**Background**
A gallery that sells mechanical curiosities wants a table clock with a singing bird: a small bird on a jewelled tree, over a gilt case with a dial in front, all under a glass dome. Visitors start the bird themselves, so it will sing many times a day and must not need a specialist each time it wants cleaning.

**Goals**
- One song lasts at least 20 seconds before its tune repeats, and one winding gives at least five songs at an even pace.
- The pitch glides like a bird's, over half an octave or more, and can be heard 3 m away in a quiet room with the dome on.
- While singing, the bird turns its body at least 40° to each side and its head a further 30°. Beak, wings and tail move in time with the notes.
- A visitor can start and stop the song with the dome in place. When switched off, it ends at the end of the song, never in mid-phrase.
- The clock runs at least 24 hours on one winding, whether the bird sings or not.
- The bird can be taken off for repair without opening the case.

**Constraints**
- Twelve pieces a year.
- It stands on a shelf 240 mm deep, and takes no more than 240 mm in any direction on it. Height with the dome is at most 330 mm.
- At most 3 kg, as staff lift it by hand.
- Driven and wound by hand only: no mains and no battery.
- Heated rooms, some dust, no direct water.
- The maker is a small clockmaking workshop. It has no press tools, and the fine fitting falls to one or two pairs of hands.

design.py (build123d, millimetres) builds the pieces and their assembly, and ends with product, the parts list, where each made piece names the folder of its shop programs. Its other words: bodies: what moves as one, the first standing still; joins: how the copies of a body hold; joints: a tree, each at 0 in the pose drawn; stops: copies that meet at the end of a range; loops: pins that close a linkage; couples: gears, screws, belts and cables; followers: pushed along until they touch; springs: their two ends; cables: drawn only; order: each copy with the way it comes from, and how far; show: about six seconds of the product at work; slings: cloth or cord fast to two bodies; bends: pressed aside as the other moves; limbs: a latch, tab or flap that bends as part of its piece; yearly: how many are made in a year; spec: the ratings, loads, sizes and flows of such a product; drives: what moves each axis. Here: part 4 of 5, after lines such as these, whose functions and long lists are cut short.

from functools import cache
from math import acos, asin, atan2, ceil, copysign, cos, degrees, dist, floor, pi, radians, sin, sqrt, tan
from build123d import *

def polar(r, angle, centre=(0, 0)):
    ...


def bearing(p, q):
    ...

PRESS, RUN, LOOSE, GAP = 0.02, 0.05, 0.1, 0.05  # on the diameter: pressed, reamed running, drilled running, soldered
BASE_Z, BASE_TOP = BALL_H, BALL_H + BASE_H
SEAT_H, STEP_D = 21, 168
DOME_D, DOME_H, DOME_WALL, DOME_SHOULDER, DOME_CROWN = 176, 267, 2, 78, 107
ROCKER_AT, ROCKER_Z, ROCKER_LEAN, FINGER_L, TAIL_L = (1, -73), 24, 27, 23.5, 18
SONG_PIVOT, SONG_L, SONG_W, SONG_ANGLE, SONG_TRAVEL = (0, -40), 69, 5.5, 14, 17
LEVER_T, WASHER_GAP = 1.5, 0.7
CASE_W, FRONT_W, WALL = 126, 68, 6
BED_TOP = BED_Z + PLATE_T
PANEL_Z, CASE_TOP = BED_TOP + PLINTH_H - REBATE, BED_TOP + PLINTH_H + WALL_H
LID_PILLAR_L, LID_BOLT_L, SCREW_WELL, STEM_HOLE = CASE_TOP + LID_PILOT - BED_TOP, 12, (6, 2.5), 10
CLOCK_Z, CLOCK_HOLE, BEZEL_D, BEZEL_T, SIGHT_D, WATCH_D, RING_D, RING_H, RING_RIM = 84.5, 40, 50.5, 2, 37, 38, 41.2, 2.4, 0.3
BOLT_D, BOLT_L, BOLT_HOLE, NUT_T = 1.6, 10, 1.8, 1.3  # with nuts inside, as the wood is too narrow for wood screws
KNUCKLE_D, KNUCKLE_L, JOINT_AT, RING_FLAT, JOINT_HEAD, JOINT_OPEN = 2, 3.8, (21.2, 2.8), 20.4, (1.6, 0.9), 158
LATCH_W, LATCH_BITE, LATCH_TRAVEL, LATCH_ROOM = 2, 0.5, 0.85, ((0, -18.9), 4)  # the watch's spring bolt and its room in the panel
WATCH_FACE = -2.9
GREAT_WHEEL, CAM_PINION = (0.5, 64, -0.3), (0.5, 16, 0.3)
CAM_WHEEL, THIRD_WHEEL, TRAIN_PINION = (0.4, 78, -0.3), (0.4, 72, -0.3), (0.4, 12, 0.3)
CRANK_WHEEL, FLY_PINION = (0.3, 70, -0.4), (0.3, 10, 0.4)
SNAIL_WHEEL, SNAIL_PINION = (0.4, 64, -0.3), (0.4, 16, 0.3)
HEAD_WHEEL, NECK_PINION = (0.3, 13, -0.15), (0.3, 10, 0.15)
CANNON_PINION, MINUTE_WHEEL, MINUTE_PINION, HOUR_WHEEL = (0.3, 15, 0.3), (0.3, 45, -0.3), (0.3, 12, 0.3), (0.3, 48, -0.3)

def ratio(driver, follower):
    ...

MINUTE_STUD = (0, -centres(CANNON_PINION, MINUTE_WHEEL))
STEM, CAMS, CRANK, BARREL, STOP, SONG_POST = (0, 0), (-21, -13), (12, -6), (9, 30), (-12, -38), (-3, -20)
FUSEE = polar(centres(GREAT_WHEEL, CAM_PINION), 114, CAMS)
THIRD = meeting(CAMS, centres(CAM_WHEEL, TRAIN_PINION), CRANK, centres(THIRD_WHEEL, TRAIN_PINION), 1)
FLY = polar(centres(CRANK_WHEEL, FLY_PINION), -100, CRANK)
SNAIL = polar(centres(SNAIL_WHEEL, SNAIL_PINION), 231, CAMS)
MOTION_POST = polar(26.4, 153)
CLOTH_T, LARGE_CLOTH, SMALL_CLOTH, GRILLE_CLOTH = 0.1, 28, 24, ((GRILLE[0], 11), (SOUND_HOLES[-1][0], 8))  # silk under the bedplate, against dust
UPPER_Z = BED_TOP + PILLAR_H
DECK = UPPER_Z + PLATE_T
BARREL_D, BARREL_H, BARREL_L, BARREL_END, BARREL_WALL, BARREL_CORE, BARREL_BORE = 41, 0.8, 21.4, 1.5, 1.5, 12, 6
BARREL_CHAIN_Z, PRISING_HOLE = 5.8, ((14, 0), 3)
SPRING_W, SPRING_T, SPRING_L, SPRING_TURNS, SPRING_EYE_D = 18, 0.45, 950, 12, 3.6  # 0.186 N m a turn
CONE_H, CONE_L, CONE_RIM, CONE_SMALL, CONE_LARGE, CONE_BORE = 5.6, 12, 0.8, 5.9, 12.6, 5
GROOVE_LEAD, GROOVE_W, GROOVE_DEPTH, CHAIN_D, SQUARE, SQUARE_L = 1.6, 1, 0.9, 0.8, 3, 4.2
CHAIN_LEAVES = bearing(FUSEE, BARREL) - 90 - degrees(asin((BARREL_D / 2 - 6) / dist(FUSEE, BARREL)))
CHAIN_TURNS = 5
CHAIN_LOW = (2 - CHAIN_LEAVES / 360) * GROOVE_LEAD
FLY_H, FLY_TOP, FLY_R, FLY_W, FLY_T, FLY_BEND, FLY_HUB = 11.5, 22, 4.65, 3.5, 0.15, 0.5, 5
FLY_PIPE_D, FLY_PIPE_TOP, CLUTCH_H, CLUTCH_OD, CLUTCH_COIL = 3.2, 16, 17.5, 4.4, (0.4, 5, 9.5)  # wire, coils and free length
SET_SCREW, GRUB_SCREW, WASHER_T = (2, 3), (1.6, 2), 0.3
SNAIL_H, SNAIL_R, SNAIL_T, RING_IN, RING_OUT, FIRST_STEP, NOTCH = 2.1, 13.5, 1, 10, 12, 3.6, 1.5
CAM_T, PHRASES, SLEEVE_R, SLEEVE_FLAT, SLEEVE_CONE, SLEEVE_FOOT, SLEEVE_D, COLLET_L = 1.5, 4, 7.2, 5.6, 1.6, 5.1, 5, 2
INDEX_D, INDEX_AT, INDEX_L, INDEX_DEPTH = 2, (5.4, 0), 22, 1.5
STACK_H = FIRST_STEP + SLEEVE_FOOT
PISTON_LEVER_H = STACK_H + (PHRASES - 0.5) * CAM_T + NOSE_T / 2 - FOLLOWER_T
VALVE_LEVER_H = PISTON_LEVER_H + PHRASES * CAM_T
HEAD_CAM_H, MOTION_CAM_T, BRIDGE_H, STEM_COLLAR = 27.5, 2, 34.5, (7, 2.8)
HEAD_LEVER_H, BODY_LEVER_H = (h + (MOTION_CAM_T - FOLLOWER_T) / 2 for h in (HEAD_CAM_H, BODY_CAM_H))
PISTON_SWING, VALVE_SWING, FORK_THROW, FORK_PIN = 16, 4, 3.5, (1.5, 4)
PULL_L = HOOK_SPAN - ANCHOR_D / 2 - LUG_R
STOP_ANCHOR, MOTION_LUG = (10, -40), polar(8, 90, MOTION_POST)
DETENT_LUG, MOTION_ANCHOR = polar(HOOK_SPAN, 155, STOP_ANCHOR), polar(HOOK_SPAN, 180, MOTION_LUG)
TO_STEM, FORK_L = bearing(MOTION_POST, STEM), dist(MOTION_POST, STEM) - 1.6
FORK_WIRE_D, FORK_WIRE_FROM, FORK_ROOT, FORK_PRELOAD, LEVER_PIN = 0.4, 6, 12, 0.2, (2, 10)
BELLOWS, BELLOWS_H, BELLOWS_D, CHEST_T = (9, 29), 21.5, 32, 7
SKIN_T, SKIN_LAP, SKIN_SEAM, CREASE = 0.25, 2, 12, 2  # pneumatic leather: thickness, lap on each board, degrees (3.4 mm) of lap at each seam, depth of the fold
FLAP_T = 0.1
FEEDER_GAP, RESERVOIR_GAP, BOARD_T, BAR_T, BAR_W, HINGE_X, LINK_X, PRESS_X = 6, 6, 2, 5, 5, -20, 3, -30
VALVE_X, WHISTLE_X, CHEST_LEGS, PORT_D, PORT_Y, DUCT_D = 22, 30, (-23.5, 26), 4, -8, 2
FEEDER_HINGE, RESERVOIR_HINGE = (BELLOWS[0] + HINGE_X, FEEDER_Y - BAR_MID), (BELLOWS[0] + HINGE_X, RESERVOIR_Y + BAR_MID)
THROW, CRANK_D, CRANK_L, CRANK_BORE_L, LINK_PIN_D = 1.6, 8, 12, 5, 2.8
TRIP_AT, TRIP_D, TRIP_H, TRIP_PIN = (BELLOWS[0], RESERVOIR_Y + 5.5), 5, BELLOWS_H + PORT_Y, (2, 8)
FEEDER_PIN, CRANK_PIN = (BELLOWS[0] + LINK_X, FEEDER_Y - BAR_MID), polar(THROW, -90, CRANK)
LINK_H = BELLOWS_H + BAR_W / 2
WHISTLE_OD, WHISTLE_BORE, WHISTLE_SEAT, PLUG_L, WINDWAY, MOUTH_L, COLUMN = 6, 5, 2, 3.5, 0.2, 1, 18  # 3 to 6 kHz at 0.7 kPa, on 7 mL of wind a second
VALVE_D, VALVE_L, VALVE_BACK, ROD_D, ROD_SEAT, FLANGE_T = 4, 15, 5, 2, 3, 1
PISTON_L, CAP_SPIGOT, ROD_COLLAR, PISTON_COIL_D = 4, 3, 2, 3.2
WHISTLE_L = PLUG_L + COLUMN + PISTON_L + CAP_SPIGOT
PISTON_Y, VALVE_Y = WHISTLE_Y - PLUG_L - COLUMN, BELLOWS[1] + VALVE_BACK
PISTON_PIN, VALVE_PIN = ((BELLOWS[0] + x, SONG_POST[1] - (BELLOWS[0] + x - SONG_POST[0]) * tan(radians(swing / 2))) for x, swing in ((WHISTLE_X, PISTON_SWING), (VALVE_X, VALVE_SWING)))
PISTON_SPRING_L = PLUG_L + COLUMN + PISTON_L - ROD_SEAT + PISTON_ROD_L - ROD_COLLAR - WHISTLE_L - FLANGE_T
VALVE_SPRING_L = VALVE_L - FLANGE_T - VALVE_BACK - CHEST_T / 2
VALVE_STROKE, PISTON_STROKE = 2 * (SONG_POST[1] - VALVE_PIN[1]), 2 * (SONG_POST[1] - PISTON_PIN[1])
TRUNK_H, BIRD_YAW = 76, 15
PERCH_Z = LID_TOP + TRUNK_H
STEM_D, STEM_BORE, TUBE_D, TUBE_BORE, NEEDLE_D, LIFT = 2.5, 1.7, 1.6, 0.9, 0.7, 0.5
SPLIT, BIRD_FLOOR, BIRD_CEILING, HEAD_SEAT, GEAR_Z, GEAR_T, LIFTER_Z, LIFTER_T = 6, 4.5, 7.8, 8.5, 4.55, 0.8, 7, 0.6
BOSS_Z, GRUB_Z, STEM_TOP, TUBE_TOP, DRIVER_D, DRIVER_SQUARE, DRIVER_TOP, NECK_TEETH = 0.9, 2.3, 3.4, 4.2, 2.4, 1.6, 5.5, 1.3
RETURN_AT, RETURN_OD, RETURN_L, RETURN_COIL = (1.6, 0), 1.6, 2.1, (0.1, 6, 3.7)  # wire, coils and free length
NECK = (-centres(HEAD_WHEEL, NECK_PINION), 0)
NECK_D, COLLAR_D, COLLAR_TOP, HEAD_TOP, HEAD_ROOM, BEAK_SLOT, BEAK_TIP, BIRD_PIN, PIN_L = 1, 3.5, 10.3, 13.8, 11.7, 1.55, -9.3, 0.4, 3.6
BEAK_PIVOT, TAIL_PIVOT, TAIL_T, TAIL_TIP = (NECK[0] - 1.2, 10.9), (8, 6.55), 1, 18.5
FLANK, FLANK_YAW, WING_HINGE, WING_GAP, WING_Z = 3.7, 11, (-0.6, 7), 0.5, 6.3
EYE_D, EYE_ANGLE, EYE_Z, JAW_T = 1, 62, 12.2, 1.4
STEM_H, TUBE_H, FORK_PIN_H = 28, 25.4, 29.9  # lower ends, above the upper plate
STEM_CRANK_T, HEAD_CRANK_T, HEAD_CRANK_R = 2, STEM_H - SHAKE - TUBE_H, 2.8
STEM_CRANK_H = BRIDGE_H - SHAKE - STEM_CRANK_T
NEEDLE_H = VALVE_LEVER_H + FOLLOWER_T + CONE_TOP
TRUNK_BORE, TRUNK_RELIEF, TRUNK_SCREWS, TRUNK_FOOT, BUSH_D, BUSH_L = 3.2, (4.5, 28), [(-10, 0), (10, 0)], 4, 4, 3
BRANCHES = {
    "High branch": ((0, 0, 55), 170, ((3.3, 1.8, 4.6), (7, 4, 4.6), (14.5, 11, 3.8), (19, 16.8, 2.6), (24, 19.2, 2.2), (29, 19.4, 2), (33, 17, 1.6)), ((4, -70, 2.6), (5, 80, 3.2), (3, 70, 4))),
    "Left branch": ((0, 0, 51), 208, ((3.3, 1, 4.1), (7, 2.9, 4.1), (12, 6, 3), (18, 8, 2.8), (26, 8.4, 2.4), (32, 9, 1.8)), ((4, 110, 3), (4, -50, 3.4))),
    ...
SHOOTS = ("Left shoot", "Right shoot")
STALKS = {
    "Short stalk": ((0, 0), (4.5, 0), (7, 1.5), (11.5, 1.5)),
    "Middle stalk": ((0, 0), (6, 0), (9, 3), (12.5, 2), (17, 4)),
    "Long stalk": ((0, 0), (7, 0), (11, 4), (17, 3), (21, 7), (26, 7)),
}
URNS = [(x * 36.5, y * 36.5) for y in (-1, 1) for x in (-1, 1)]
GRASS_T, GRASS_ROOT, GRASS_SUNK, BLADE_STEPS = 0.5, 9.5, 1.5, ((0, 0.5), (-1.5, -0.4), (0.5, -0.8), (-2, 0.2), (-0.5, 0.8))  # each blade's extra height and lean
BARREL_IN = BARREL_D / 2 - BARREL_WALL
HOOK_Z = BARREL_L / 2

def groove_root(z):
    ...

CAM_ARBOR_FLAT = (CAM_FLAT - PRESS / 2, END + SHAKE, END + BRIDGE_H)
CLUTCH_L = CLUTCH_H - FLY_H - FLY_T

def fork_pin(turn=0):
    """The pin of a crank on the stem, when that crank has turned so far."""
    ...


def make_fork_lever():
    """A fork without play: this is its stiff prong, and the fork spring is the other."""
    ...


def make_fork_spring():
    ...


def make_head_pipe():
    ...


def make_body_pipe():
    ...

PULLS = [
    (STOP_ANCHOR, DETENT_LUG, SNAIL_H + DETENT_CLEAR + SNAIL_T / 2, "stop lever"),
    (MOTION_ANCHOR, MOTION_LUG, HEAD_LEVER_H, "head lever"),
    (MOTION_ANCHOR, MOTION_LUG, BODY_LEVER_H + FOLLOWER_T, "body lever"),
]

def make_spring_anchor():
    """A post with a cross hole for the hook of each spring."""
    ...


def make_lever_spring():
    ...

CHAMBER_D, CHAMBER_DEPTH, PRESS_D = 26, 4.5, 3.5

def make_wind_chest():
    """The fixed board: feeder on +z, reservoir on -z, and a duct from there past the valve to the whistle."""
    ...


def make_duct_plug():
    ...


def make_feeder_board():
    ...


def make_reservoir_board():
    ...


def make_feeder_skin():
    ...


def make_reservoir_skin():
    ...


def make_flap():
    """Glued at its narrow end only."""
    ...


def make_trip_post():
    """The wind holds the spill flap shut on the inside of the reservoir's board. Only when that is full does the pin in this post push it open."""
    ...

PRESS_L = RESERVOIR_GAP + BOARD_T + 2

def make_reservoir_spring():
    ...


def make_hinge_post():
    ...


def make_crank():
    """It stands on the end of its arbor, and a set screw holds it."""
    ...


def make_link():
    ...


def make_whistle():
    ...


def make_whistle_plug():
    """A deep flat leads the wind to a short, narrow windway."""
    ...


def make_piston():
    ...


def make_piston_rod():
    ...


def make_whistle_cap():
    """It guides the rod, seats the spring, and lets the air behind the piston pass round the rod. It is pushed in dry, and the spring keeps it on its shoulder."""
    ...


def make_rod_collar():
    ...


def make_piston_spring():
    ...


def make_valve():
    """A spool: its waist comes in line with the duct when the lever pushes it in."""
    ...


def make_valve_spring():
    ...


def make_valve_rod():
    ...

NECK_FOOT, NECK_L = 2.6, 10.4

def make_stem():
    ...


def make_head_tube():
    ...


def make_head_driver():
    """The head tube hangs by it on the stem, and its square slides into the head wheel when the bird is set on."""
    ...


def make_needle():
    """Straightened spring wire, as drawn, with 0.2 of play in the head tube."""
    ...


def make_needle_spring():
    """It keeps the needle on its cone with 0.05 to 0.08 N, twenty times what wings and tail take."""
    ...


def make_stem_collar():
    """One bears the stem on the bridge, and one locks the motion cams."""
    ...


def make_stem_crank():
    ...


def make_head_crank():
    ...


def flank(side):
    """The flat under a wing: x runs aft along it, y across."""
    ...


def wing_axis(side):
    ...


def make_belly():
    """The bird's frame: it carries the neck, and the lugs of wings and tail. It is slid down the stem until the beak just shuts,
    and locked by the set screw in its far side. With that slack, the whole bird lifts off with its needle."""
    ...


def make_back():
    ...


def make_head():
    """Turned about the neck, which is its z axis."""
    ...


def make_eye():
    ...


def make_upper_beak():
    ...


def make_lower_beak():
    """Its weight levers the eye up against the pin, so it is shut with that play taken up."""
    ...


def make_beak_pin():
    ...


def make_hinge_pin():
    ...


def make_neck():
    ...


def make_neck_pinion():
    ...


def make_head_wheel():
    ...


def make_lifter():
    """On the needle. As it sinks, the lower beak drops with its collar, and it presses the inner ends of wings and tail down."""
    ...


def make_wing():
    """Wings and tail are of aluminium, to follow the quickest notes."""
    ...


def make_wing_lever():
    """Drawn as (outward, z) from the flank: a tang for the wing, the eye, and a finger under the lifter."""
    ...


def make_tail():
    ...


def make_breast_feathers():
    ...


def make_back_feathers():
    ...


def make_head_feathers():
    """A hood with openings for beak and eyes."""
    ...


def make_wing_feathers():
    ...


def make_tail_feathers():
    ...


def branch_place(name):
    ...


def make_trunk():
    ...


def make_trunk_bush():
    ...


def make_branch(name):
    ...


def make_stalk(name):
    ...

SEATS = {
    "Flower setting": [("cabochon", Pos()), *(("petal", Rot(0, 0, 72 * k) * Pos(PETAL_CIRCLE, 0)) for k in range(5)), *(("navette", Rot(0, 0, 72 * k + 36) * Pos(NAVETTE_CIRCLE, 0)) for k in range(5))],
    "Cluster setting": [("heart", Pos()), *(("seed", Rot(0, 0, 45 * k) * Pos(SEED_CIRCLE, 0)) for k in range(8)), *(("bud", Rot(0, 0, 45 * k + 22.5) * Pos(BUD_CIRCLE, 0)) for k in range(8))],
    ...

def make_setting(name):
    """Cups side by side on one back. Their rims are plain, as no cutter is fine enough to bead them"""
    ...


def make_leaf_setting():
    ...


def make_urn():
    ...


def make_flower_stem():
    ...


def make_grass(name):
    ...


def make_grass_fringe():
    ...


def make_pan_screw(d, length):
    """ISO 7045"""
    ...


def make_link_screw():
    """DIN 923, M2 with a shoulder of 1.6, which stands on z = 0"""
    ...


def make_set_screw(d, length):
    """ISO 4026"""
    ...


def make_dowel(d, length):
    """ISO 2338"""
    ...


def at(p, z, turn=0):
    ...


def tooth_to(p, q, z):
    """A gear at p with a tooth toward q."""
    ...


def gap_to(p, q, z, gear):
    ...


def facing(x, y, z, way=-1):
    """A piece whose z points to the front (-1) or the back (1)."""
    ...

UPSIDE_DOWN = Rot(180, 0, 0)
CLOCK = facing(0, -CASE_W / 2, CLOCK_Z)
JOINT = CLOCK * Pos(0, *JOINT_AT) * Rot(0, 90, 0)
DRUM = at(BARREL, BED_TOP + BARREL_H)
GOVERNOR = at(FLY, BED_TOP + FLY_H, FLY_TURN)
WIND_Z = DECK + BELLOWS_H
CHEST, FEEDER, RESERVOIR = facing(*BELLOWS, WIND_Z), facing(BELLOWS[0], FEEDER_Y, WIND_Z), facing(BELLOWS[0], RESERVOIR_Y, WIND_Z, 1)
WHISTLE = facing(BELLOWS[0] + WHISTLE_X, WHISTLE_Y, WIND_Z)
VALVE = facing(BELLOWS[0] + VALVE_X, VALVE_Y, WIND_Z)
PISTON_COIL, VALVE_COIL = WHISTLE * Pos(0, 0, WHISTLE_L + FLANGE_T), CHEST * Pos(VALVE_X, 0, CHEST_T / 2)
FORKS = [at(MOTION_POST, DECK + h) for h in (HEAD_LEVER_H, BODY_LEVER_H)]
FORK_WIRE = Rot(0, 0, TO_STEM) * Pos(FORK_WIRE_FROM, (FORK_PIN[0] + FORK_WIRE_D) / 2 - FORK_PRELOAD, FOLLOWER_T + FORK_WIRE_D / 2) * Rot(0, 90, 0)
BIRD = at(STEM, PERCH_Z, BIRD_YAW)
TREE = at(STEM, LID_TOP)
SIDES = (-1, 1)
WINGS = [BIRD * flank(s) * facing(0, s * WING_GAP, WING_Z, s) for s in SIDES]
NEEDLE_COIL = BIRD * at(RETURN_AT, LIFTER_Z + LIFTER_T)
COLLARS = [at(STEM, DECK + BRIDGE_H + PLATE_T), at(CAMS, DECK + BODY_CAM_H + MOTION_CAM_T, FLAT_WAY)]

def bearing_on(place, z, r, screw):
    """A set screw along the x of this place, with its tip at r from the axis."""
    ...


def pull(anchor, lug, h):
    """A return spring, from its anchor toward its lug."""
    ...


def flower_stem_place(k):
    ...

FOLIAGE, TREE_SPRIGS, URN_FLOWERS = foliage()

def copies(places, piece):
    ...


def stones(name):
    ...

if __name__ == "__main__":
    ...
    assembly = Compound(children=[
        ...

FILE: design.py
        *copies(FORKS, make_fork_lever()),  # Fork lever
        *copies([fork * FORK_WIRE for fork in FORKS], make_fork_spring()),  # Fork spring
        FORKS[0] * make_head_pipe(),  # Head pipe-1
        FORKS[1] * make_body_pipe(),  # Body pipe-1
        *copies([at(STOP_ANCHOR, DECK, bearing(STOP_ANCHOR, DETENT_LUG)), at(MOTION_ANCHOR, DECK)], make_spring_anchor()),  # Spring anchor
        *copies([pull(*p[:3]) for p in PULLS], make_lever_spring()),  # Lever spring
        CHEST * make_wind_chest(),  # Wind chest-1
        CHEST * Pos(WHISTLE_X + 4.5, 0, 0) * Rot(0, -90, 0) * make_duct_plug(),  # Duct plug-1
        FEEDER * make_feeder_board(),  # Feeder board-1
        RESERVOIR * make_reservoir_board(),  # Reservoir board-1
        *copies([CHEST * at(STEM, CHEST_T / 2 - SKIN_LAP, turn) for turn in (-90, 90)], make_feeder_skin()),  # Feeder skin
        *copies([RESERVOIR * at(STEM, -RESERVOIR_GAP - SKIN_LAP, turn) for turn in (-90, 90)], make_reservoir_skin()),  # Reservoir skin
        *copies([FEEDER * Pos(0, PORT_Y, -FLAP_T), CHEST * Pos(0, PORT_Y, CHAMBER_DEPTH - CHEST_T / 2 - FLAP_T), RESERVOIR * Rot(0, 0, 180) * Pos(0, PORT_Y, -FLAP_T)], make_flap()),  # Flap
        at(TRIP_AT, DECK) * make_trip_post(),  # Trip post-1
        RESERVOIR * Pos(0, -PORT_Y, 0) * make_dowel(*TRIP_PIN),  # Trip pin-1
        CHEST * Pos(PRESS_X, 0, 1 - CHEST_T / 2 - PRESS_L) * make_reservoir_spring(),  # Reservoir spring-1
        *copies([at(p, DECK) for p in (FEEDER_HINGE, RESERVOIR_HINGE)], make_hinge_post()),  # Hinge post
        at(CRANK, DECK + LINK_H - CRANK_L) * make_crank(),  # Crank-1
        at(CRANK_PIN, DECK + LINK_H + GAP) * make_link(),  # Link-1
        *copies([at(p, DECK + LINK_H) for p in (CRANK_PIN, FEEDER_PIN)], make_link_screw()),  # Link screw
        WHISTLE * make_whistle(),  # Whistle-1
        WHISTLE * make_whistle_plug(),  # Whistle plug-1
        WHISTLE * Pos(0, 0, PLUG_L + COLUMN) * make_piston(),  # Piston-1
        WHISTLE * Pos(0, 0, PLUG_L + COLUMN + PISTON_L - ROD_SEAT) * make_piston_rod(),  # Piston rod-1
        WHISTLE * Pos(0, 0, WHISTLE_L) * make_whistle_cap(),  # Whistle cap-1
        PISTON_COIL * Pos(0, 0, PISTON_SPRING_L) * make_rod_collar(),  # Rod collar-1
        PISTON_COIL * make_piston_spring(),  # Piston spring-1
        VALVE * make_valve(),  # Valve-1
        VALVE * Pos(0, 0, VALVE_L - ROD_SEAT) * make_valve_rod(),  # Valve rod-1
        VALVE_COIL * make_valve_spring(),  # Valve spring-1
        *copies([at(PISTON_PIN, DECK + PISTON_LEVER_H), at(VALVE_PIN, DECK + VALVE_LEVER_H)], make_dowel(*LEVER_PIN)),  # Lever pin
        at(STEM, DECK + STEM_H) * make_stem(),  # Stem-1
        at(STEM, DECK + STEM_CRANK_H) * make_stem_crank(),  # Stem crank-1
        *copies(COLLARS, make_stem_collar()),  # Stem collar
        *copies([
            bearing_on(COLLARS[0], STEM_COLLAR[1] / 2, STEM_D / 2, GRUB_SCREW),
            bearing_on(COLLARS[1], STEM_COLLAR[1] / 2, CAM_ARBOR_FLAT[0], GRUB_SCREW),
            bearing_on(at(STEM, DECK + TUBE_H, TO_STEM), HEAD_CRANK_T / 2, TUBE_D / 2, GRUB_SCREW),
            bearing_on(BIRD * Rot(0, 0, 90), GRUB_Z, STEM_D / 2, GRUB_SCREW),
        ], make_set_screw(*GRUB_SCREW)),  # Grub screw
        at(STEM, DECK + TUBE_H) * make_head_tube(),  # Head tube-1
        at(STEM, DECK + TUBE_H) * make_head_crank(),  # Head crank-1
        *copies([at(fork_pin(), DECK + h) for h in (TUBE_H, FORK_PIN_H)], make_dowel(*FORK_PIN)),  # Fork pin
        BIRD * tooth_to(STEM, NECK, 0) * make_head_driver(),  # Head driver-1
        at(STEM, DECK + NEEDLE_H) * make_needle(),  # Needle-1
        NEEDLE_COIL * make_needle_spring(),  # Needle spring-1
        BIRD * make_belly(),  # Belly-1
        BIRD * make_back(),  # Back-1
        BIRD * tooth_to(STEM, NECK, GEAR_Z) * make_head_wheel(),  # Head wheel-1
        BIRD * gap_to(NECK, STEM, GEAR_Z, NECK_PINION) * make_neck_pinion(),  # Neck pinion-1
        BIRD * at(NECK, NECK_FOOT) * make_neck(),  # Neck-1
        BIRD * at(NECK, 0) * make_head(),  # Head-1
        *copies([BIRD * at(polar(2.2 + EYE_D / 2, 180 + s * EYE_ANGLE, NECK), EYE_Z) for s in SIDES], make_eye()),  # Eye
        BIRD * facing(0, (BEAK_SLOT - GAP) / 2, 0) * make_upper_beak(),  # Upper beak-1
        BIRD * facing(0, JAW_T / 2, 0) * make_lower_beak(),  # Lower beak-1
        BIRD * facing(BEAK_PIVOT[0], 2.7, BEAK_PIVOT[1]) * make_beak_pin(),  # Beak pin-1
        BIRD * Pos(0, 0, LIFTER_Z) * make_lifter(),  # Lifter-1
        *copies(WINGS, make_wing()),  # Wing
        *copies([BIRD * flank(s) * Plane(origin=(-s / 2, 0, 0), x_dir=(0, s, 0), z_dir=(s, 0, 0)).location for s in SIDES], make_wing_lever()),  # Wing lever
        BIRD * Pos(0, 0, LIFTER_Z - TAIL_T) * make_tail(),  # Tail-1
        *copies([*(BIRD * flank(s) * Pos(-PIN_L / 2, s * WING_HINGE[0], WING_HINGE[1]) * Rot(0, 90, 0) for s in SIDES), BIRD * facing(TAIL_PIVOT[0], PIN_L / 2, TAIL_PIVOT[1])], make_hinge_pin()),  # Hinge pin
        BIRD * make_breast_feathers(),  # Breast feathers-1
        BIRD * make_back_feathers(),  # Back feathers-1
        BIRD * at(NECK, 0) * make_head_feathers(),  # Head feathers-1
        *copies(WINGS, make_wing_feathers()),  # Wing feathers
        BIRD * Pos(0, 0, LIFTER_Z) * make_tail_feathers(),  # Tail feathers-1
        TREE * make_trunk(),  # Trunk-1
        TREE * Pos(0, 0, TRUNK_H) * make_trunk_bush(),  # Trunk bush-1
        TREE * branch_place("High branch") * make_branch("High branch"),  # High branch-1
        TREE * branch_place("Left branch") * make_branch("Left branch"),  # Left branch-1
        TREE * branch_place("Right branch") * make_branch("Right branch"),  # Right branch-1
        TREE * branch_place("Front branch") * make_branch("Front branch"),  # Front branch-1
        TREE * branch_place("Crown branch") * make_branch("Crown branch"),  # Crown branch-1
        TREE * branch_place("Left shoot") * make_branch("Left shoot"),  # Left shoot-1
        TREE * branch_place("Right shoot") * make_branch("Right shoot"),  # Right shoot-1
        TREE * Pos(0, 0, -GRASS_SUNK) * make_grass("Tall grass"),  # Tall grass-1
        TREE * Pos(0, 0, -GRASS_SUNK) * make_grass("Short grass"),  # Short grass-1
        TREE * make_grass_fringe(),  # Grass fringe-1
        *copies([TREE * Pos(*p) for p in URNS], make_urn()),  # Urn
        *copies([at(p, CASE_TOP + SCREW_WELL[1]) * UPSIDE_DOWN for p in URNS + TRUNK_SCREWS], make_pan_screw(3, 12)),  # Lid screw
        *copies(map(flower_stem_place, range(len(URNS))), make_flower_stem()),  # Flower stem
        *copies(FOLIAGE["Short stalk"], make_stalk("Short stalk")),  # Short stalk
        *copies(FOLIAGE["Middle stalk"], make_stalk("Middle stalk")),  # Middle stalk
        *copies(FOLIAGE["Long stalk"], make_stalk("Long stalk")),  # Long stalk
        *copies(FOLIAGE["Leaf setting"], make_leaf_setting()),  # Leaf setting
        *copies(FOLIAGE["Flower setting"], make_setting("Flower setting")),  # Flower setting
        *copies(FOLIAGE["Cluster setting"], make_setting("Cluster setting")),  # Cluster setting
        *copies(FOLIAGE["Blossom setting"], make_setting("Blossom setting")),  # Blossom setting
        *copies(FOLIAGE["Bud setting"], make_setting("Bud setting")),  # Bud setting
        *stones("Ruby cabochon"),  # Ruby cabochon
        *stones("Sage navette"),  # Sage navette
        *stones("Rose heart"),  # Rose heart
        *stones("Pale seed"),  # Pale seed
        *stones("Pale bud"),  # Pale bud
        *stones("Pink petal"),  # Pink petal
        *stones("Slate petal"),  # Slate petal
        *stones("Straw petal"),  # Straw petal
        *stones("Red petal"),  # Red petal
        *stones("Green petal"),  # Green petal
        *stones("Aqua petal"),  # Aqua petal
        *stones("White leaf"),  # White leaf
        *stones("Olive leaf"),  # Olive leaf
        *stones("Red leaf"),  # Red leaf
        *stones("Pink leaf"),  # Pink leaf
        *stones("Aqua leaf"),  # Aqua leaf
        *stones("Blue leaf"),  # Blue leaf
        *stones("Green leaf"),  # Green leaf
    ])


# ======== The product

UP, DOWN, FRONT, REAR, RIGHT, LEFT = (0, 0, 1), (0, 0, -1), (0, -1, 0), (0, 1, 0), (1, 0, 0), (-1, 0, 0)
BRASS, SHEET_BRASS, CAST_BRASS, STEEL, SILVER_STEEL, SPRING_STEEL = "brass C360", "brass C260", "brass CC754S", "steel C45", "tool steel O1", "spring steel"
GILT, COPPER_GILT, LACQUER, PLUMAGE = "#d9a032 paint", "#bd7630 paint", "#ad5f1a paint", "#22281f paint"
GLASS = {"Ruby": "#b5126b", "Sage": "#6f948c", "Rose": "#c0506a", "Pale": "#a9c2d4", "Pink": "#d98f92", "Slate": "#547682", "Straw": "#cdbb7c", "Red": "#ad2f3a", "Green": "#2f8a32", "Aqua": "#7db8dc", "White": "#e8e4e4", "Olive": "#6f7444", "Blue": "#1f6390"}
FEATHERS = {"Breast": "#1b1f18", "Back": "#2e3324", "Head": "#2a3020", "Wing": "#25352c", "Tail": "#2b6f7c"}
LETTERS = "ABCD"
SONG_CAMS = [f"{kind} cam {letter}" for kind in ("Pitch", "Valve") for letter in LETTERS[::-1]]
MADE = [
    ("pine", COPPER_GILT, "Base"),
    ("cherry", GILT, "Ball foot"),
    ("cherry", LACQUER, "Front panel, Side panel, Corner panel"),
    ("plywood", GILT, "Plinth, Lid"),
    (BRASS, "brass", "Lever bush, Song keeper, Rocker block, Start keeper, Case foot, Bezel, Bezel ring, Hand collet, Cannon pinion, Minute pinion, Hour wheel, Urn, Pillar, Lid pillar, Barrel, Barrel lid, Fusee, Key pipe, Fly pipe, Fly collet, Fly drum"),
    (BRASS, "brass", "Snail, Snail pipe, Cam sleeve, Cam collet, Piston pipe, Valve pipe, Head pipe, Body pipe, Spring anchor, Wind chest, Duct plug, Feeder board, Reservoir board, Trip post, Crank, Whistle, Whistle plug, Whistle cap, Rod collar"),
    (BRASS, "brass", "Stem collar, Head driver, Head wheel, Neck pinion, Lifter, Trunk bush, Head cam, Body cam, " + ", ".join(SONG_CAMS)),
    (SHEET_BRASS, "brass", "Song lever, Rocker, Start lever, Thumb piece, Knuckle, Minute wheel, Bedplate, Upper plate, Bridge, Great wheel, Cam wheel, Third wheel, Crank wheel, Snail wheel, Link, Head tube, Head crank, Stem crank, Wing lever, Piston rod, Valve rod"),
    (STEEL, "steel", "Stud, Spring hook, Cam pinion, Train pinion, Snail pinion, Snail stud, Blade post, Song post, Motion post, Hinge post, Lift cone, Piston, Valve, Stop finger, Ratchet, Click, Stop arm, Fly weight, Catch, Detent, Piston lever, Valve lever, Fork lever"),
    ("alloy steel 42CrMo4", "steel", "Barrel arbor"),
    ("cold-heading steel C10C", "steel", "Barrel hook"),
    (STEEL, "steel", "Fusee arbor, Cam arbor, Third arbor, Crank arbor, Fly arbor, Stop arbor"),
    (SILVER_STEEL, "steel", "Joint pin, Neck, Beak pin, Hinge pin"),
    ("stainless steel 304", "steel", "Stem"),
    (SPRING_STEEL, "steel", "Stop blade, Click spring, Fork spring, Lever spring, Reservoir spring, Piston spring, Valve spring, Fly spring, Needle spring, Needle"),
    (STEEL, "#6b5248 paint", "Hour hand, Minute hand"),
    ("copper", "white paint", "Dial"),
    ("phosphor bronze", "bronze", "Fly"),
    ("leather", "#d8bf9a leather", "Feeder skin, Reservoir skin, Flap"),
    (BRASS, PLUMAGE, "Belly, Head"),
    ("aluminium 6061-T6", PLUMAGE, "Back, Wing"),
    ("aluminium 5052-H32", "#23484c paint", "Tail"),
    ("acrylic", "#e6dcc0 plastic", "Upper beak, Lower beak"),
    (CAST_BRASS, "gold", "Trunk, " + ", ".join(BRANCHES)),
    (SHEET_BRASS, "gold", "Flower stem, " + ", ".join(STALKS)),
    (BRASS, "gold", ", ".join(SEATS)),
    (SHEET_BRASS, "#4f7d55 paint", "Tall grass, Short grass"),
    (SHEET_BRASS, "#46532f paint", "Grass fringe"),
]
BOUGHT = {
    "Dome": {"bought": f"glass dome {DOME_D} x {DOME_H}", "finish": "clear", "material": "glass"},
    "Crystal": {"bought": "domed watch glass 37.7", "finish": "clear", "material": "glass"},
    "Watch movement": {"bought": "verge fusee watch movement 38 mm, 30 hours", "finish": "brass", "material": "brass", "grams": 38},
    "Watch bolt": {"bought": "verge fusee watch movement 38 mm, 30 hours", "finish": "steel", "material": "steel"},
    "Centre arbor": {"bought": "verge fusee watch movement 38 mm, 30 hours", "finish": "steel", "material": "steel"},
    "Mainspring": {"bought": f"mainspring {SPRING_W} x {SPRING_T} x {SPRING_L}, hole ends", "finish": "blackened steel", "material": SPRING_STEEL, "flexible": True},
    **{f"{kind} cloth": {"bought": f"fine silk cloth {CLOTH_T}, cut to shape", "finish": "#1b1f18 felt", "material": "felt"} for kind in ("Large", "Small", "Grille")},
    "Eye": {"bought": "ruby ball 1", "finish": "#a01025 plastic", "material": "glass"},
    "Wave washer": {"bought": "DIN137 M4"},
    "Key bar": {"bought": "ISO2338 3x30"},
    "Index pin": {"bought": f"ISO2338 {INDEX_D}x{INDEX_L}"},
    "Lever pin": {"bought": "ISO2338 2x10"},
    "Fork pin": {"bought": "ISO2338 1.5x4"},
    "Rider": {"bought": "ISO2338 1x5"},
    "Chain pin": {"bought": "ISO2338 1x3"},
    "Steady pin": {"bought": "ISO2338 1.5x4"},
    "Trip pin": {"bought": "ISO2338 2x8"},
    "Taper pin": {"bought": "tapered steel clock pin 0.8 x 6", "finish": "steel", "material": "steel"},
    "Washer": {"bought": "ISO7089 M2"},
    "Grub screw": {"bought": "ISO4026 M1.6x2"},
    "Link screw": {"bought": "slotted shoulder screw M2 x 1.6, DIN 923", "finish": "steel", "material": "steel", "threads": [{"male": True, "d": 2, "pitch": 0.4, "from": [0, 0, 0], "to": [0, 0, -3.1]}]},
    "Lid bolt": {"bought": "slotted countersunk screw M3 x 12, ISO 2009", "finish": "brass", "material": "brass", "threads": [{"male": True, "d": 3, "pitch": 0.5, "from": [0, 0, -1.7], "to": [0, 0, -LID_BOLT_L]}]},
    "Pillar screw": {"bought": "ISO7045 M3x6"},
    "Set screw": {"bought": "ISO4026 M2x3"},
    "Keeper screw": {"bought": "WOOD 2x8"},
    "Block screw": {"bought": "WOOD 2x14"},
    "Wood screw": {"bought": "WOOD 2.5x14"},
    "Case screw": {"bought": "WOOD 2.5x25"},
    "Bezel screw": {"bought": "slotted countersunk screw M1.6 x 10, ISO 2009", "finish": "blackened steel", "material": "steel", "threads": [{"male": True, "d": BOLT_D, "pitch": 0.35, "from": [0, 0, -1], "to": [0, 0, -BOLT_L]}]},
    "Bezel nut": {"bought": "ISO4032 M1.6"},
    "Plate screw": {"bought": "ISO7045 M2x4"},
    "Short screw": {"bought": "ISO7045 M2x3"},
    "Chest screw": {"bought": "ISO7045 M2x6"},
    "Lid screw": {"bought": "ISO7045 M3x12"},
    **{f"{part} feathers": {"bought": f"dyed {part.lower()} feathers, trimmed and laid by hand", "finish": f"{colour} felt", "material": "felt"} for part, colour in FEATHERS.items()},
    **{name: {"bought": f"foiled glass stone, {name.lower()}", "finish": f"{GLASS[name.split()[0]]} plastic", "material": "glass"} for name in FOLIAGE if name.split()[0] in GLASS},
}
PIECES = {name: {"folder": name.lower().replace(" ", "_"), "material": material, "finish": finish} for material, finish, names in MADE for name in names.split(", ")}
for springy in ("Stop blade", "Click spring", "Fork spring", "Fly"):
    PIECES[springy]["flexible"] = True
PIECES["Barrel hook"]["set"] = True


def named(text):
    """Copies from a list in words: the first copy unless a number or a range such as 1..4 follows."""
    found = []
    for word in text.split(", "):
        piece, _, numbers = word.partition("-")
        first, _, last = (numbers or "1").partition("..")
        found += [f"{piece}-{k}" for k in range(int(first), int(last or first) + 1)]
    return found


def joined(kind, *pairs):
    """Each of 'piece: others' joins that piece to the others."""
    return [[other, *named(pair.split(": ")[0]), kind] for pair in pairs for other in named(pair.split(": ")[1])]


def put(text, way=None, travel=10, **more):
    step = {"put": [text] if text.startswith("@") else named(text), **more}
    return {**step, "from": list(way), "travel": travel} if way else step


def one_by_one(text, way, travel=10):
    return [put(name, way, travel) for name in named(text)]


def built(name, *steps):
    return {"group": name, "steps": list(steps)}


def hinge(name, on, p, z, travel=None, axis=UP, **more):
    return {"name": name, "type": "hinge", "on": on, "moves": name, "at": [*p, z], "axis": list(axis), **({"range": travel} if travel else {}), **more}


def hinge_at(name, on, axis, travel=None, **more):
    return hinge(name, on, tuple(axis.position)[:2], axis.position.Z, travel, axis.direction, **more)


def slide(name, on, p, z, travel, axis=UP, **more):
    return {**hinge(name, on, p, z, travel, axis, **more), "type": "slide"}


def mesh(follows, drive, driver, driven, between):
    return {"follows": follows, "drive": drive, "ratio": ratio(driver, driven), "between": named(between)}


def rides(joint, between, toward):
    return {"joint": joint, "between": named(between), "toward": toward}


def bird_way(x, y, z=0):
    return tuple(Vector(x, y, z).rotate(Axis.Z, BIRD_YAW))


def sprig_steps(sprig):
    return built(sprig["stalk"], put(sprig["stalk"]), put(sprig["setting"], sprig["face"], 3), set_stones(sprig))


def set_stones(holder):
    return put(", ".join(holder["stones"]), holder["face"], 2)


PANELS = named("Front panel, Corner panel-1, Side panel-1, Corner panel-2, Side panel-2, Corner panel-3, Side panel-3, Corner panel-4")
LEAVES = [leaf for flower in URN_FLOWERS for leaf in flower["leaves"]]
TRUNK_BRANCHES = [name for name in BRANCHES if name not in SHOOTS]
SONG_ON = {"song lever": -SONG_TRAVEL}

def chain_path():
    """From its pin in the large end of the fusee down the groove, across, and round the barrel to its other hook."""
    root = lambda z: groove_root(z) + CHAIN_D / 2 + GAP
    leave, low = CHAIN_LEAVES, CHAIN_LOW
    points = []
    for k in range(8 * CHAIN_TURNS, -1, -1):
        z, angle = low + GROOVE_LEAD * k / 8, leave - 45 * k
        points.append(["frame", [*polar(root(z), angle, FUSEE), BED_TOP + CONE_H + z], [*polar(1, angle + 90), 0]])
    count = 7
    for k in range(count + 1):
        angle, z = leave + (180 - leave) * k / count, CONE_H + low + (BARREL_H + BARREL_CHAIN_Z - CONE_H - low) * k / count
        points.append(["frame", [*polar(BARREL_D / 2 + CHAIN_D / 2 + GAP, angle, BARREL), BED_TOP + z], [*polar(1, angle + 90), 0]])
    points[0][0], points[-1][0] = "fusee", "barrel"
    return points


product = {
    "name": "Singing bird automaton clock",
    "yearly": 12,
    "pieces": {**PIECES, **BOUGHT},
    "bodies": {
        "frame": named("Base, Bedplate"),
        "dome": named("Dome"),
        "song lever": named("Song lever"),
        "rocker": named("Rocker"),
        "stop lever": named("Stop arbor, Catch, Detent, Start lever, Washer-2..3, Plate screw-13..14"),
        "barrel": named("Barrel, Barrel lid, Barrel hook"),
        # The great wheel is loose on the arbor: in winding it stands, and its click rides over the ratchet. As in song they are one body
        "fusee": named("Fusee arbor, Fusee, Chain pin, Stop finger, Great wheel, Ratchet, Click, Click spring, Stud-2, Short screw, Key pipe, Key bar, Set screw"),
        "cams": named("Cam arbor, Cam pinion, Cam wheel, Snail pinion, Head cam, Body cam, Stem collar-2, Grub screw-2"),
        "third wheel": named("Third arbor, Third wheel, Train pinion"),
        "crank": named("Crank arbor, Crank wheel, Train pinion-2, Crank, Set screw-2, Link screw-1"),
        "fly": named("Fly arbor, Stop arm, Fly collet, Fly spring"),
        "governor": named("Fly, Fly pipe, Fly weight-1..2"),
        "link": named("Link"),
        "feeder": named("Feeder board, Flap, Link screw-2"),
        "reservoir": named("Reservoir board, Flap-3"),
        "snail": named("Snail, Snail pipe, Snail wheel, Steady pin"),
        "song cams": named("Cam sleeve, Cam collet, Index pin, " + ", ".join(SONG_CAMS)),
        "piston lever": named("Piston lever, Piston pipe, Lever pin-1"),
        "valve lever": named("Valve lever, Valve pipe, Lift cone, Lever pin-2"),
        "head lever": named("Fork lever-1, Head pipe, Fork spring-1"),
        "body lever": named("Fork lever-2, Body pipe, Fork spring-2"),
        "piston": named("Piston, Piston rod, Rod collar, Piston spring"),
        "valve": named("Valve, Valve rod"),
        "bird": named("Stem, Stem crank, Fork pin-2, Stem collar-1, Grub screw-1, Belly, Grub screw-4, Back, Hinge pin-1..3, Needle spring, Breast feathers, Back feathers"),
        "head tube": named("Head tube, Head crank, Grub screw-3, Fork pin-1, Head driver, Head wheel"),
        "head": named("Neck, Neck pinion, Head, Eye-1..2, Upper beak, Beak pin, Head feathers"),
        "needle": named("Needle, Lifter"),
        "beak": named("Lower beak"),
        "left wing": named("Wing-1, Wing lever-1, Wing feathers-1"),
        "right wing": named("Wing-2, Wing lever-2, Wing feathers-2"),
        "tail": named("Tail, Tail feathers"),
        "bezel": named("Bezel ring, Thumb piece, Crystal, Knuckle-2..3"),
        "watch": named("Watch movement, Dial"),
        "watch bolt": named("Watch bolt"),
        "minute hand": named("Centre arbor, Cannon pinion, Minute hand, Hand collet"),
        "minute wheel": named("Minute wheel, Minute pinion"),
        "hour hand": named("Hour wheel, Hour hand"),
    },
    "joins": [
        *joined(
            "press", "Rocker block: Stud-1", "Great wheel: Stud-2", "Bedplate: Stud-3, Pillar-1..4, Blade post", "Trip post: Trip pin",
            "Upper plate: Snail stud, Song post, Motion post, Hinge post-1..2, Trip post, Spring anchor-1..2, Fly drum", "Barrel: Barrel lid", "Barrel arbor: Spring hook, Taper pin",
            "Fusee arbor: Fusee, Stop finger, Ratchet-1", "Key pipe: Key bar", "Cam arbor: Cam pinion, Cam wheel", "Fly arbor: Stop arm, Fly collet",
            "Third arbor: Third wheel, Train pinion-1", "Crank arbor: Crank wheel, Train pinion-2", "Snail pipe: Snail, Snail wheel", "Snail wheel: Steady pin", "Cam sleeve: Cam collet",
            "Whistle: Whistle plug, Whistle cap", "Minute pinion: Minute wheel", "Joint pin: Knuckle-1, Knuckle-4",
        ),
        *joined("stake", "Barrel: Barrel hook"),
        *joined("crimp", "Centre arbor: Cannon pinion"),
        # Silver solder, by torch
        *joined("solder", "Bezel: Knuckle-1, Knuckle-4", "Bezel ring: Knuckle-2..3, Thumb piece"),
        # Soft solder, at 200 C, which leaves the hardened pieces their temper. Each joint is made and washed at the bench, before any running fit or leather is added
        *joined(
            "solder", "Fusee: Stop finger", "Stop blade: Rider", "Stop arbor: Catch", "Fly: Fly pipe, Fly weight-1..2", "Cam sleeve: Index pin", "Wind chest: Duct plug, Whistle", "Piston rod: Piston, Rod collar",
            "Piston lever: Piston pipe, Lever pin-1", "Valve lever: Valve pipe, Lift cone, Lever pin-2", "Fork lever-1: Head pipe, Fork spring-1", "Fork lever-2: Body pipe, Fork spring-2",
            "Valve: Valve rod", "Stem: Stem crank", "Stem crank: Fork pin-2", "Head tube: Head driver", "Head crank: Fork pin-1", "Neck: Neck pinion", "Needle: Lifter",
            "Trunk: Trunk bush, " + ", ".join(TRUNK_BRANCHES),
        ),
        # Hide glue in the case, and contact cement for leather and silk on brass. Shellac in bird and clock, so that a little warmth frees them for service
        *joined(
            "glue", "Base: Ball foot-1..8", "Bedplate: Large cloth-1..3, Small cloth-1..3, Grille cloth", "Plinth: " + ", ".join(PANELS), "Lid: Tall grass, Short grass, Grass fringe, " + ", ".join(SHOOTS),
            "Wind chest: Feeder skin-1..2, Reservoir skin-1..2, Flap-2", "Feeder skin-1: Feeder skin-2", "Reservoir skin-1: Reservoir skin-2",
            "Feeder board: Flap-1", "Reservoir board: Flap-3", "Belly: Back, Hinge pin-1..3, Breast feathers", "Back: Back feathers", "Tail: Tail feathers",
            "Head: Neck, Eye-1..2, Upper beak, Beak pin, Head feathers", "Wing-1: Wing lever-1, Wing feathers-1", "Wing-2: Wing lever-2, Wing feathers-2",
            "Watch movement: Dial", "Bezel ring: Crystal", "Hour wheel: Hour hand", "Cannon pinion: Minute hand, Hand collet",
        ),
        *([a, b, "glue"] for a, b in zip(PANELS, PANELS[1:] + PANELS[:1])),
        *([sprig["stalk"], sprig["on"], "glue"] for sprig in TREE_SPRIGS),
        *([sprig["setting"], sprig["stalk"], "solder"] for sprig in TREE_SPRIGS + LEAVES),
        *([leaf["stalk"], flower["setting"], "solder"] for flower in URN_FLOWERS for leaf in flower["leaves"]),
        *([flower["setting"], f"Flower stem-{k}", "solder"] for k, flower in enumerate(URN_FLOWERS, 1)),
        *([f"Flower stem-{k}", f"Urn-{k}", "glue"] for k in range(1, len(URNS) + 1)),
        *([stone, holder["setting"], "glue"] for holder in TREE_SPRIGS + LEAVES + URN_FLOWERS for stone in holder["stones"]),
    ],
    "joints": [
        slide("dome", "frame", STEM, BASE_Z + SEAT_H, [0, 200], loose=True),
        hinge("song lever", "frame", SONG_PIVOT, BASE_Z - LEVER_T / 2, [-SONG_TRAVEL, 0], holds_by=named("Wave washer, Song lever")),
        hinge("rocker", "frame", ROCKER_AT, ROCKER_Z, [-35, 0], FRONT),
        hinge("stop lever", "frame", STOP, UPPER_Z, [0, 18.5]),
        hinge("fusee", "frame", FUSEE, UPPER_Z, after=SONG_ON),
        hinge("barrel", "frame", BARREL, BED_TOP + BARREL_H + HOOK_Z),
        hinge("cams", "frame", CAMS, UPPER_Z),
        hinge("third wheel", "frame", THIRD, UPPER_Z),
        hinge("crank", "frame", CRANK, UPPER_Z),
        hinge("fly", "frame", FLY, UPPER_Z),
        hinge("governor", "fly", FLY, BED_TOP + FLY_H, holds_by=named("Fly spring, Fly")),
        hinge("link", "crank", CRANK_PIN, DECK + LINK_H + LEVER_T / 2),
        hinge("feeder", "frame", FEEDER_HINGE, WIND_Z, [0, 8.1]),
        hinge("reservoir", "frame", RESERVOIR_HINGE, WIND_Z, [-8, 1], holds_by="load"),
        hinge("snail", "frame", SNAIL, DECK + SNAIL_H),
        slide("song cams", "cams", CAMS, DECK + STACK_H, [0, (PHRASES - 1) * CAM_T]),
        hinge("piston lever", "frame", SONG_POST, DECK + PISTON_LEVER_H, [0, PISTON_SWING]),
        hinge("valve lever", "frame", SONG_POST, DECK + VALVE_LEVER_H, [0, VALVE_SWING]),
        hinge("head lever", "frame", MOTION_POST, DECK + HEAD_LEVER_H, [-6, 6]),
        hinge("body lever", "frame", MOTION_POST, DECK + BODY_LEVER_H, [-6, 6]),
        slide("piston", "frame", (PISTON_PIN[0], PISTON_Y), WIND_Z, [0, PISTON_STROKE], REAR),
        slide("valve", "frame", (VALVE_PIN[0], BELLOWS[1]), WIND_Z, [0, VALVE_STROKE], REAR),
        hinge("bird", "frame", STEM, PERCH_Z, [-46, 46]),
        hinge("head tube", "bird", STEM, PERCH_Z, [-27.7, 27.7]),
        hinge_at("head", "bird", (BIRD * at(NECK, BIRD_FLOOR)).z_axis, [-36, 36]),
        slide("needle", "bird", STEM, PERCH_Z, [-LIFT, 0]),
        hinge_at("beak", "head", (BIRD * facing(BEAK_PIVOT[0], 0, BEAK_PIVOT[1])).z_axis, [0, 34]),
        hinge_at("left wing", "bird", wing_axis(-1).located(BIRD).reverse(), [0, 12.5]),
        hinge_at("right wing", "bird", wing_axis(1).located(BIRD), [0, 12.5]),
        hinge_at("tail", "bird", (BIRD * facing(TAIL_PIVOT[0], 0, TAIL_PIVOT[1])).z_axis, [0, 5.5]),
        # The bezel ring snaps shut with 5 N
        hinge_at("bezel", "frame", JOINT.z_axis.reverse(), [0, JOINT_OPEN], after={"dome": 200}, holds_by=named("Joint pin, Knuckle-2")),
        # The watch swings out, to be wound from behind
        hinge_at("watch", "frame", JOINT.z_axis.reverse(), [0, JOINT_OPEN], after={"dome": 200, "bezel": JOINT_OPEN, "watch bolt": LATCH_TRAVEL}, holds_by=named("Joint pin, Watch movement")),
        slide("watch bolt", "watch", (0, -CASE_W / 2), CLOCK_Z - WATCH_D / 2, [0, LATCH_TRAVEL], holds_by=named("Watch movement, Watch bolt")),
        hinge_at("minute hand", "watch", (CLOCK * Pos(0, 0, WATCH_FACE)).z_axis.reverse()),
        hinge_at("minute wheel", "watch", (CLOCK * at(MINUTE_STUD, WATCH_FACE + 1)).z_axis.reverse()),
        hinge_at("hour hand", "watch", CLOCK.z_axis.reverse()),
    ],
    # Both motors are clockwork, and no controller moves them: the mainspring gives 1.0 to 0.48 N m at the barrel
    "drives": [
        {"joint": "fusee", "by": named("Barrel arbor, Barrel"), "rated": 0.27, "peak": 0.32, "speed": 13},
        {"joint": "minute hand", "by": named("Watch movement, Centre arbor"), "rated": 0.002, "peak": 0.002, "speed": 0.1},
    ],
    "stops": [
        *({"joint": "song lever", "at": end, "between": named("Song lever, Song keeper")} for end in (-SONG_TRAVEL, 0)),
        *({"joint": "bezel", "at": end, "between": named(f"Bezel ring, {other}")} for end, other in ((0, "Watch movement"), (JOINT_OPEN, "Bezel"))),
        *({"joint": "watch", "at": end, "between": named(f"Watch movement, {other}")} for end, other in ((0, "Bezel"), (JOINT_OPEN, "Bezel ring"))),
    ],
    "loops": [{"between": ["link", "feeder"], "at": [*FEEDER_PIN, DECK + LINK_H + LEVER_T / 2], "axis": UP}],
    "couples": [
        {"follows": "barrel", "drive": "fusee", "ratio": 0.35, "cable": True},  # the barrel drives, and the ratio runs from 0.28 to 0.57
        mesh("cams", "fusee", GREAT_WHEEL, CAM_PINION, "Cam pinion, Great wheel"),
        mesh("third wheel", "cams", CAM_WHEEL, TRAIN_PINION, "Train pinion-1, Cam wheel"),
        mesh("crank", "third wheel", THIRD_WHEEL, TRAIN_PINION, "Train pinion-2, Third wheel"),
        mesh("fly", "crank", CRANK_WHEEL, FLY_PINION, "Fly arbor, Crank wheel"),
        mesh("snail", "cams", SNAIL_PINION, SNAIL_WHEEL, "Snail wheel, Snail pinion"),
        mesh("head", "head tube", HEAD_WHEEL, NECK_PINION, "Neck pinion, Head wheel"),
        mesh("minute wheel", "minute hand", CANNON_PINION, MINUTE_WHEEL, "Minute wheel, Cannon pinion"),
        mesh("hour hand", "minute wheel", MINUTE_PINION, HOUR_WHEEL, "Hour wheel, Minute pinion"),
    ],
    "followers": [
        rides("rocker", "Rocker, Song lever", 1),
        rides("stop lever", "Start lever, Rocker", -1),  # once the song has begun its detent also rides on the snail, until the notch comes round
        rides("song cams", "Cam sleeve, Snail", -1),
        rides("piston lever", "Piston lever, " + ", ".join(SONG_CAMS[:PHRASES]), -1),
        rides("valve lever", "Valve lever, " + ", ".join(SONG_CAMS[PHRASES:]), -1),
        rides("body lever", "Fork lever-2, Body cam", 1),
        rides("head lever", "Fork lever-1, Head cam", 1),
        rides("piston", "Piston rod, Lever pin-1", -1),
        rides("valve", "Valve rod, Lever pin-2", -1),
        # The fork springs keep each crank pin on the stiff prong of its fork
        rides("bird", "Fork pin-2, Fork lever-2", 1),
        rides("head tube", "Fork pin-1, Fork lever-1", 1),
        rides("needle", "Needle, Lift cone", -1),
        rides("beak", "Lower beak, Lifter", 1),
        rides("left wing", "Wing lever-1, Lifter", -1),
        rides("right wing", "Wing lever-2, Lifter", -1),
        rides("tail", "Tail, Lifter", -1),
    ],
    "bends": [named(f"{spring}-{k}, {other}-{k}") for spring, other in (("Fork spring", "Fork pin"), ("Click spring", "Click")) for k in (1, 2)] + [named("Flap-3, Trip pin")],
    "limbs": [
        {"name": f"fly leg {k}", "of": "Fly-1", "box": [[s * FLY_R - 1, -FLY_W, 1], [s * FLY_R + 1, FLY_W, FLY_TOP - FLY_H + 1]], "at": (GOVERNOR * Pos(s * FLY_R, 0, 1)).position, "axis": s * GOVERNOR.y_axis.direction, "range": [0, 7], "with": [f"Fly weight-{k}"]}
        for k, s in ((1, 1), (2, -1))
    ],
    "slings": [[f"{side.title()} skin-{k}", "frame", side] for side in ("feeder", "reservoir") for k in (1, 2)],
    "springs": [
        {"copy": "Mainspring-1", "from": ["frame", (DRUM * Pos(BARREL_CORE / 2, 0, HOOK_Z)).position], "to": ["barrel", (DRUM * Pos(BARREL_IN, 0, HOOK_Z)).position]},
        {"copy": "Reservoir spring-1", "from": ["frame", (CHEST * Pos(PRESS_X, 0, 1 - CHEST_T / 2)).position], "to": ["reservoir", (RESERVOIR * Pos(PRESS_X, 0, BOARD_T + 1)).position]},
        {"copy": "Piston spring-1", "from": ["piston", (PISTON_COIL * Pos(0, 0, PISTON_SPRING_L)).position], "to": ["frame", PISTON_COIL.position]},
        {"copy": "Valve spring-1", "from": ["frame", VALVE_COIL.position], "to": ["valve", (VALVE_COIL * Pos(0, 0, VALVE_SPRING_L)).position]},
        {"copy": "Fly spring-1", "from": ["fly", [*FLY, BED_TOP + CLUTCH_H]], "to": ["governor", [*FLY, BED_TOP + CLUTCH_H - CLUTCH_L]]},
        {"copy": "Needle spring-1", "from": ["bird", (NEEDLE_COIL * Pos(0, 0, RETURN_L)).position], "to": ["needle", NEEDLE_COIL.position]},
        *({"copy": f"Lever spring-{k}", "from": ["frame", pull(*p[:3]).position], "to": [p[3], (pull(*p[:3]) * Pos(0, 0, PULL_L)).position]} for k, p in enumerate(PULLS, 1)),
    ],
    "cables": [{"d": CHAIN_D, "finish": "blackened steel", "through": chain_path()}],
    "order": [
        put("Bedplate"),
        put("Pillar-1..4, Blade post", UP),
        built("cam arbor", put("Cam arbor"), put("Cam wheel", DOWN)),
        put("@cam arbor", UP, 30),
        built("third wheel", put("Third arbor"), *one_by_one("Third wheel, Train pinion-1", DOWN)),
        put("@third wheel", UP, 70),
        built("stop blade", put("Stop blade"), put("Rider", UP, 3)),
        put("@stop blade", UP, 60),
        put("Plate screw-9", UP),
        put("Cam pinion", UP, 50),
        built("crank wheel", put("Crank arbor"), *one_by_one("Crank wheel, Train pinion-2", DOWN, 12)),
        put("@crank wheel", UP, 70),
        built("stop arbor", put("Stop arbor"), put("Catch", UP, 22)),
        put("@stop arbor", UP, 70),
        built("governor", put("Fly pipe"), put("Fly", UP, 6), *(put(f"Fly weight-{k}", s * GOVERNOR.x_axis.direction, 3) for k, s in ((1, 1), (2, -1)))),
        built("fly", put("Fly arbor"), put("Stop arm", UP, 18), put("@governor", UP, 18), *one_by_one("Fly spring, Fly collet", UP, 18)),
        put("@fly", UP, 70),
        built("fusee", put("Fusee arbor"), *one_by_one("Stop finger, Fusee, Chain pin, Great wheel, Ratchet-1, Click-1, Stud-2, Click spring-1, Short screw-1", UP, 25)),
        put("@fusee", UP, 70),
        built("drum", put("Barrel"), put("Barrel hook", LEFT, 4)),
        built("barrel arbor", put("Barrel arbor"), put("Spring hook", RIGHT, 6)),
        built("barrel", put("@drum"), put("@barrel arbor", UP, 30), put("Mainspring", in_place="wound"), put("Barrel lid", UP)),
        put("@barrel", UP, 70),
        built("piston", put("Piston"), *one_by_one("Piston rod, Whistle cap, Piston spring, Rod collar", FRONT, 28)),
        built("valve", put("Valve"), put("Valve rod", FRONT, 5), put("Valve spring", REAR, 15)),
        built("whistle", put("Whistle"), put("Whistle plug", REAR, 7)),
        built("feeder board", put("Feeder board"), put("Flap-1", REAR, 3)),
        built("reservoir board", put("Reservoir board"), put("Flap-3", FRONT, 3)),
        *(built(f"{side.lower()} skin", put(f"{side} skin-1"), put(f"{side} skin-2", LEFT, 6)) for side in ("Feeder", "Reservoir")),
        built(
            "bellows", put("Wind chest"), put("Duct plug", RIGHT, 4), put("@whistle", FRONT, 5), put("Flap-2", REAR, 8), put("@feeder skin", FRONT, 4), put("@reservoir skin", REAR, 4), put("Reservoir spring", REAR, 4),
            put("@feeder board", FRONT, 4), put("@reservoir board", REAR, 4), put("@piston", FRONT, 10), put("@valve", FRONT, 20),
        ),
        built("piston lever", put("Piston pipe"), put("Piston lever", UP, 6), put("Lever pin-1", UP, 3)),
        built("valve lever", put("Valve pipe"), put("Valve lever", UP, 18), put("Lift cone, Lever pin-2", UP, 3)),
        built(
            "upper plate", put("Upper plate"), put("Song post, Motion post, Snail stud, Hinge post-1..2, Trip post, Spring anchor-1..2", UP, 5), put("Fly drum", DOWN, 4),
            put("@piston lever", UP, 36), put("@valve lever", UP, 22),
            put("@bellows", UP, 40), put("Chest screw-1..2", DOWN), put("Plate screw-7..8", UP), put("Trip pin", REAR),
        ),
        put("@upper plate", UP, 45),
        put("Plate screw-1..4", UP),
        # The chain is hooked on here, between the pillars
        *one_by_one("Ratchet-2, Click-2, Stud-3, Click spring-2, Short screw-2, Start lever, Washer-3, Plate screw-14, Start keeper, Plate screw-10..11", DOWN),
        put("Taper pin", RIGHT, 5),
        put("Snail pinion", UP, 40),
        built("snail", put("Snail pipe"), *one_by_one("Snail wheel, Snail, Steady pin", UP, 8)),
        put("@snail", UP, 40),
        *one_by_one("Washer-1, Plate screw-12, Detent, Washer-2, Plate screw-13, Crank", UP, 8),
        put("Set screw-2", RIGHT, 5),
        *one_by_one("Link, Link screw-1..2", UP, 8),
        built("song cams", put("Cam sleeve"), *one_by_one("Index pin, " + ", ".join(SONG_CAMS) + ", Cam collet", UP, 22)),
        put("@song cams", UP, 40),
        put("Head cam", UP, 12),
        built("head lever", put("Head pipe"), put("Fork lever-1", UP, 4), put("Fork spring-1", UP, 2)),
        put("@head lever", UP, 20),
        put("Lever spring-1..2", UP, 40),
        *one_by_one("Body cam, Stem collar-2", UP, 12),
        put("Grub screw-2", COLLARS[1].x_axis.direction, 4),
        built("body lever", put("Body pipe"), put("Fork lever-2", UP, 8), put("Fork spring-2", UP, 2)),
        put("@body lever", UP, 12),
        built("head tube", put("Head tube"), put("Head driver", UP, 3)),
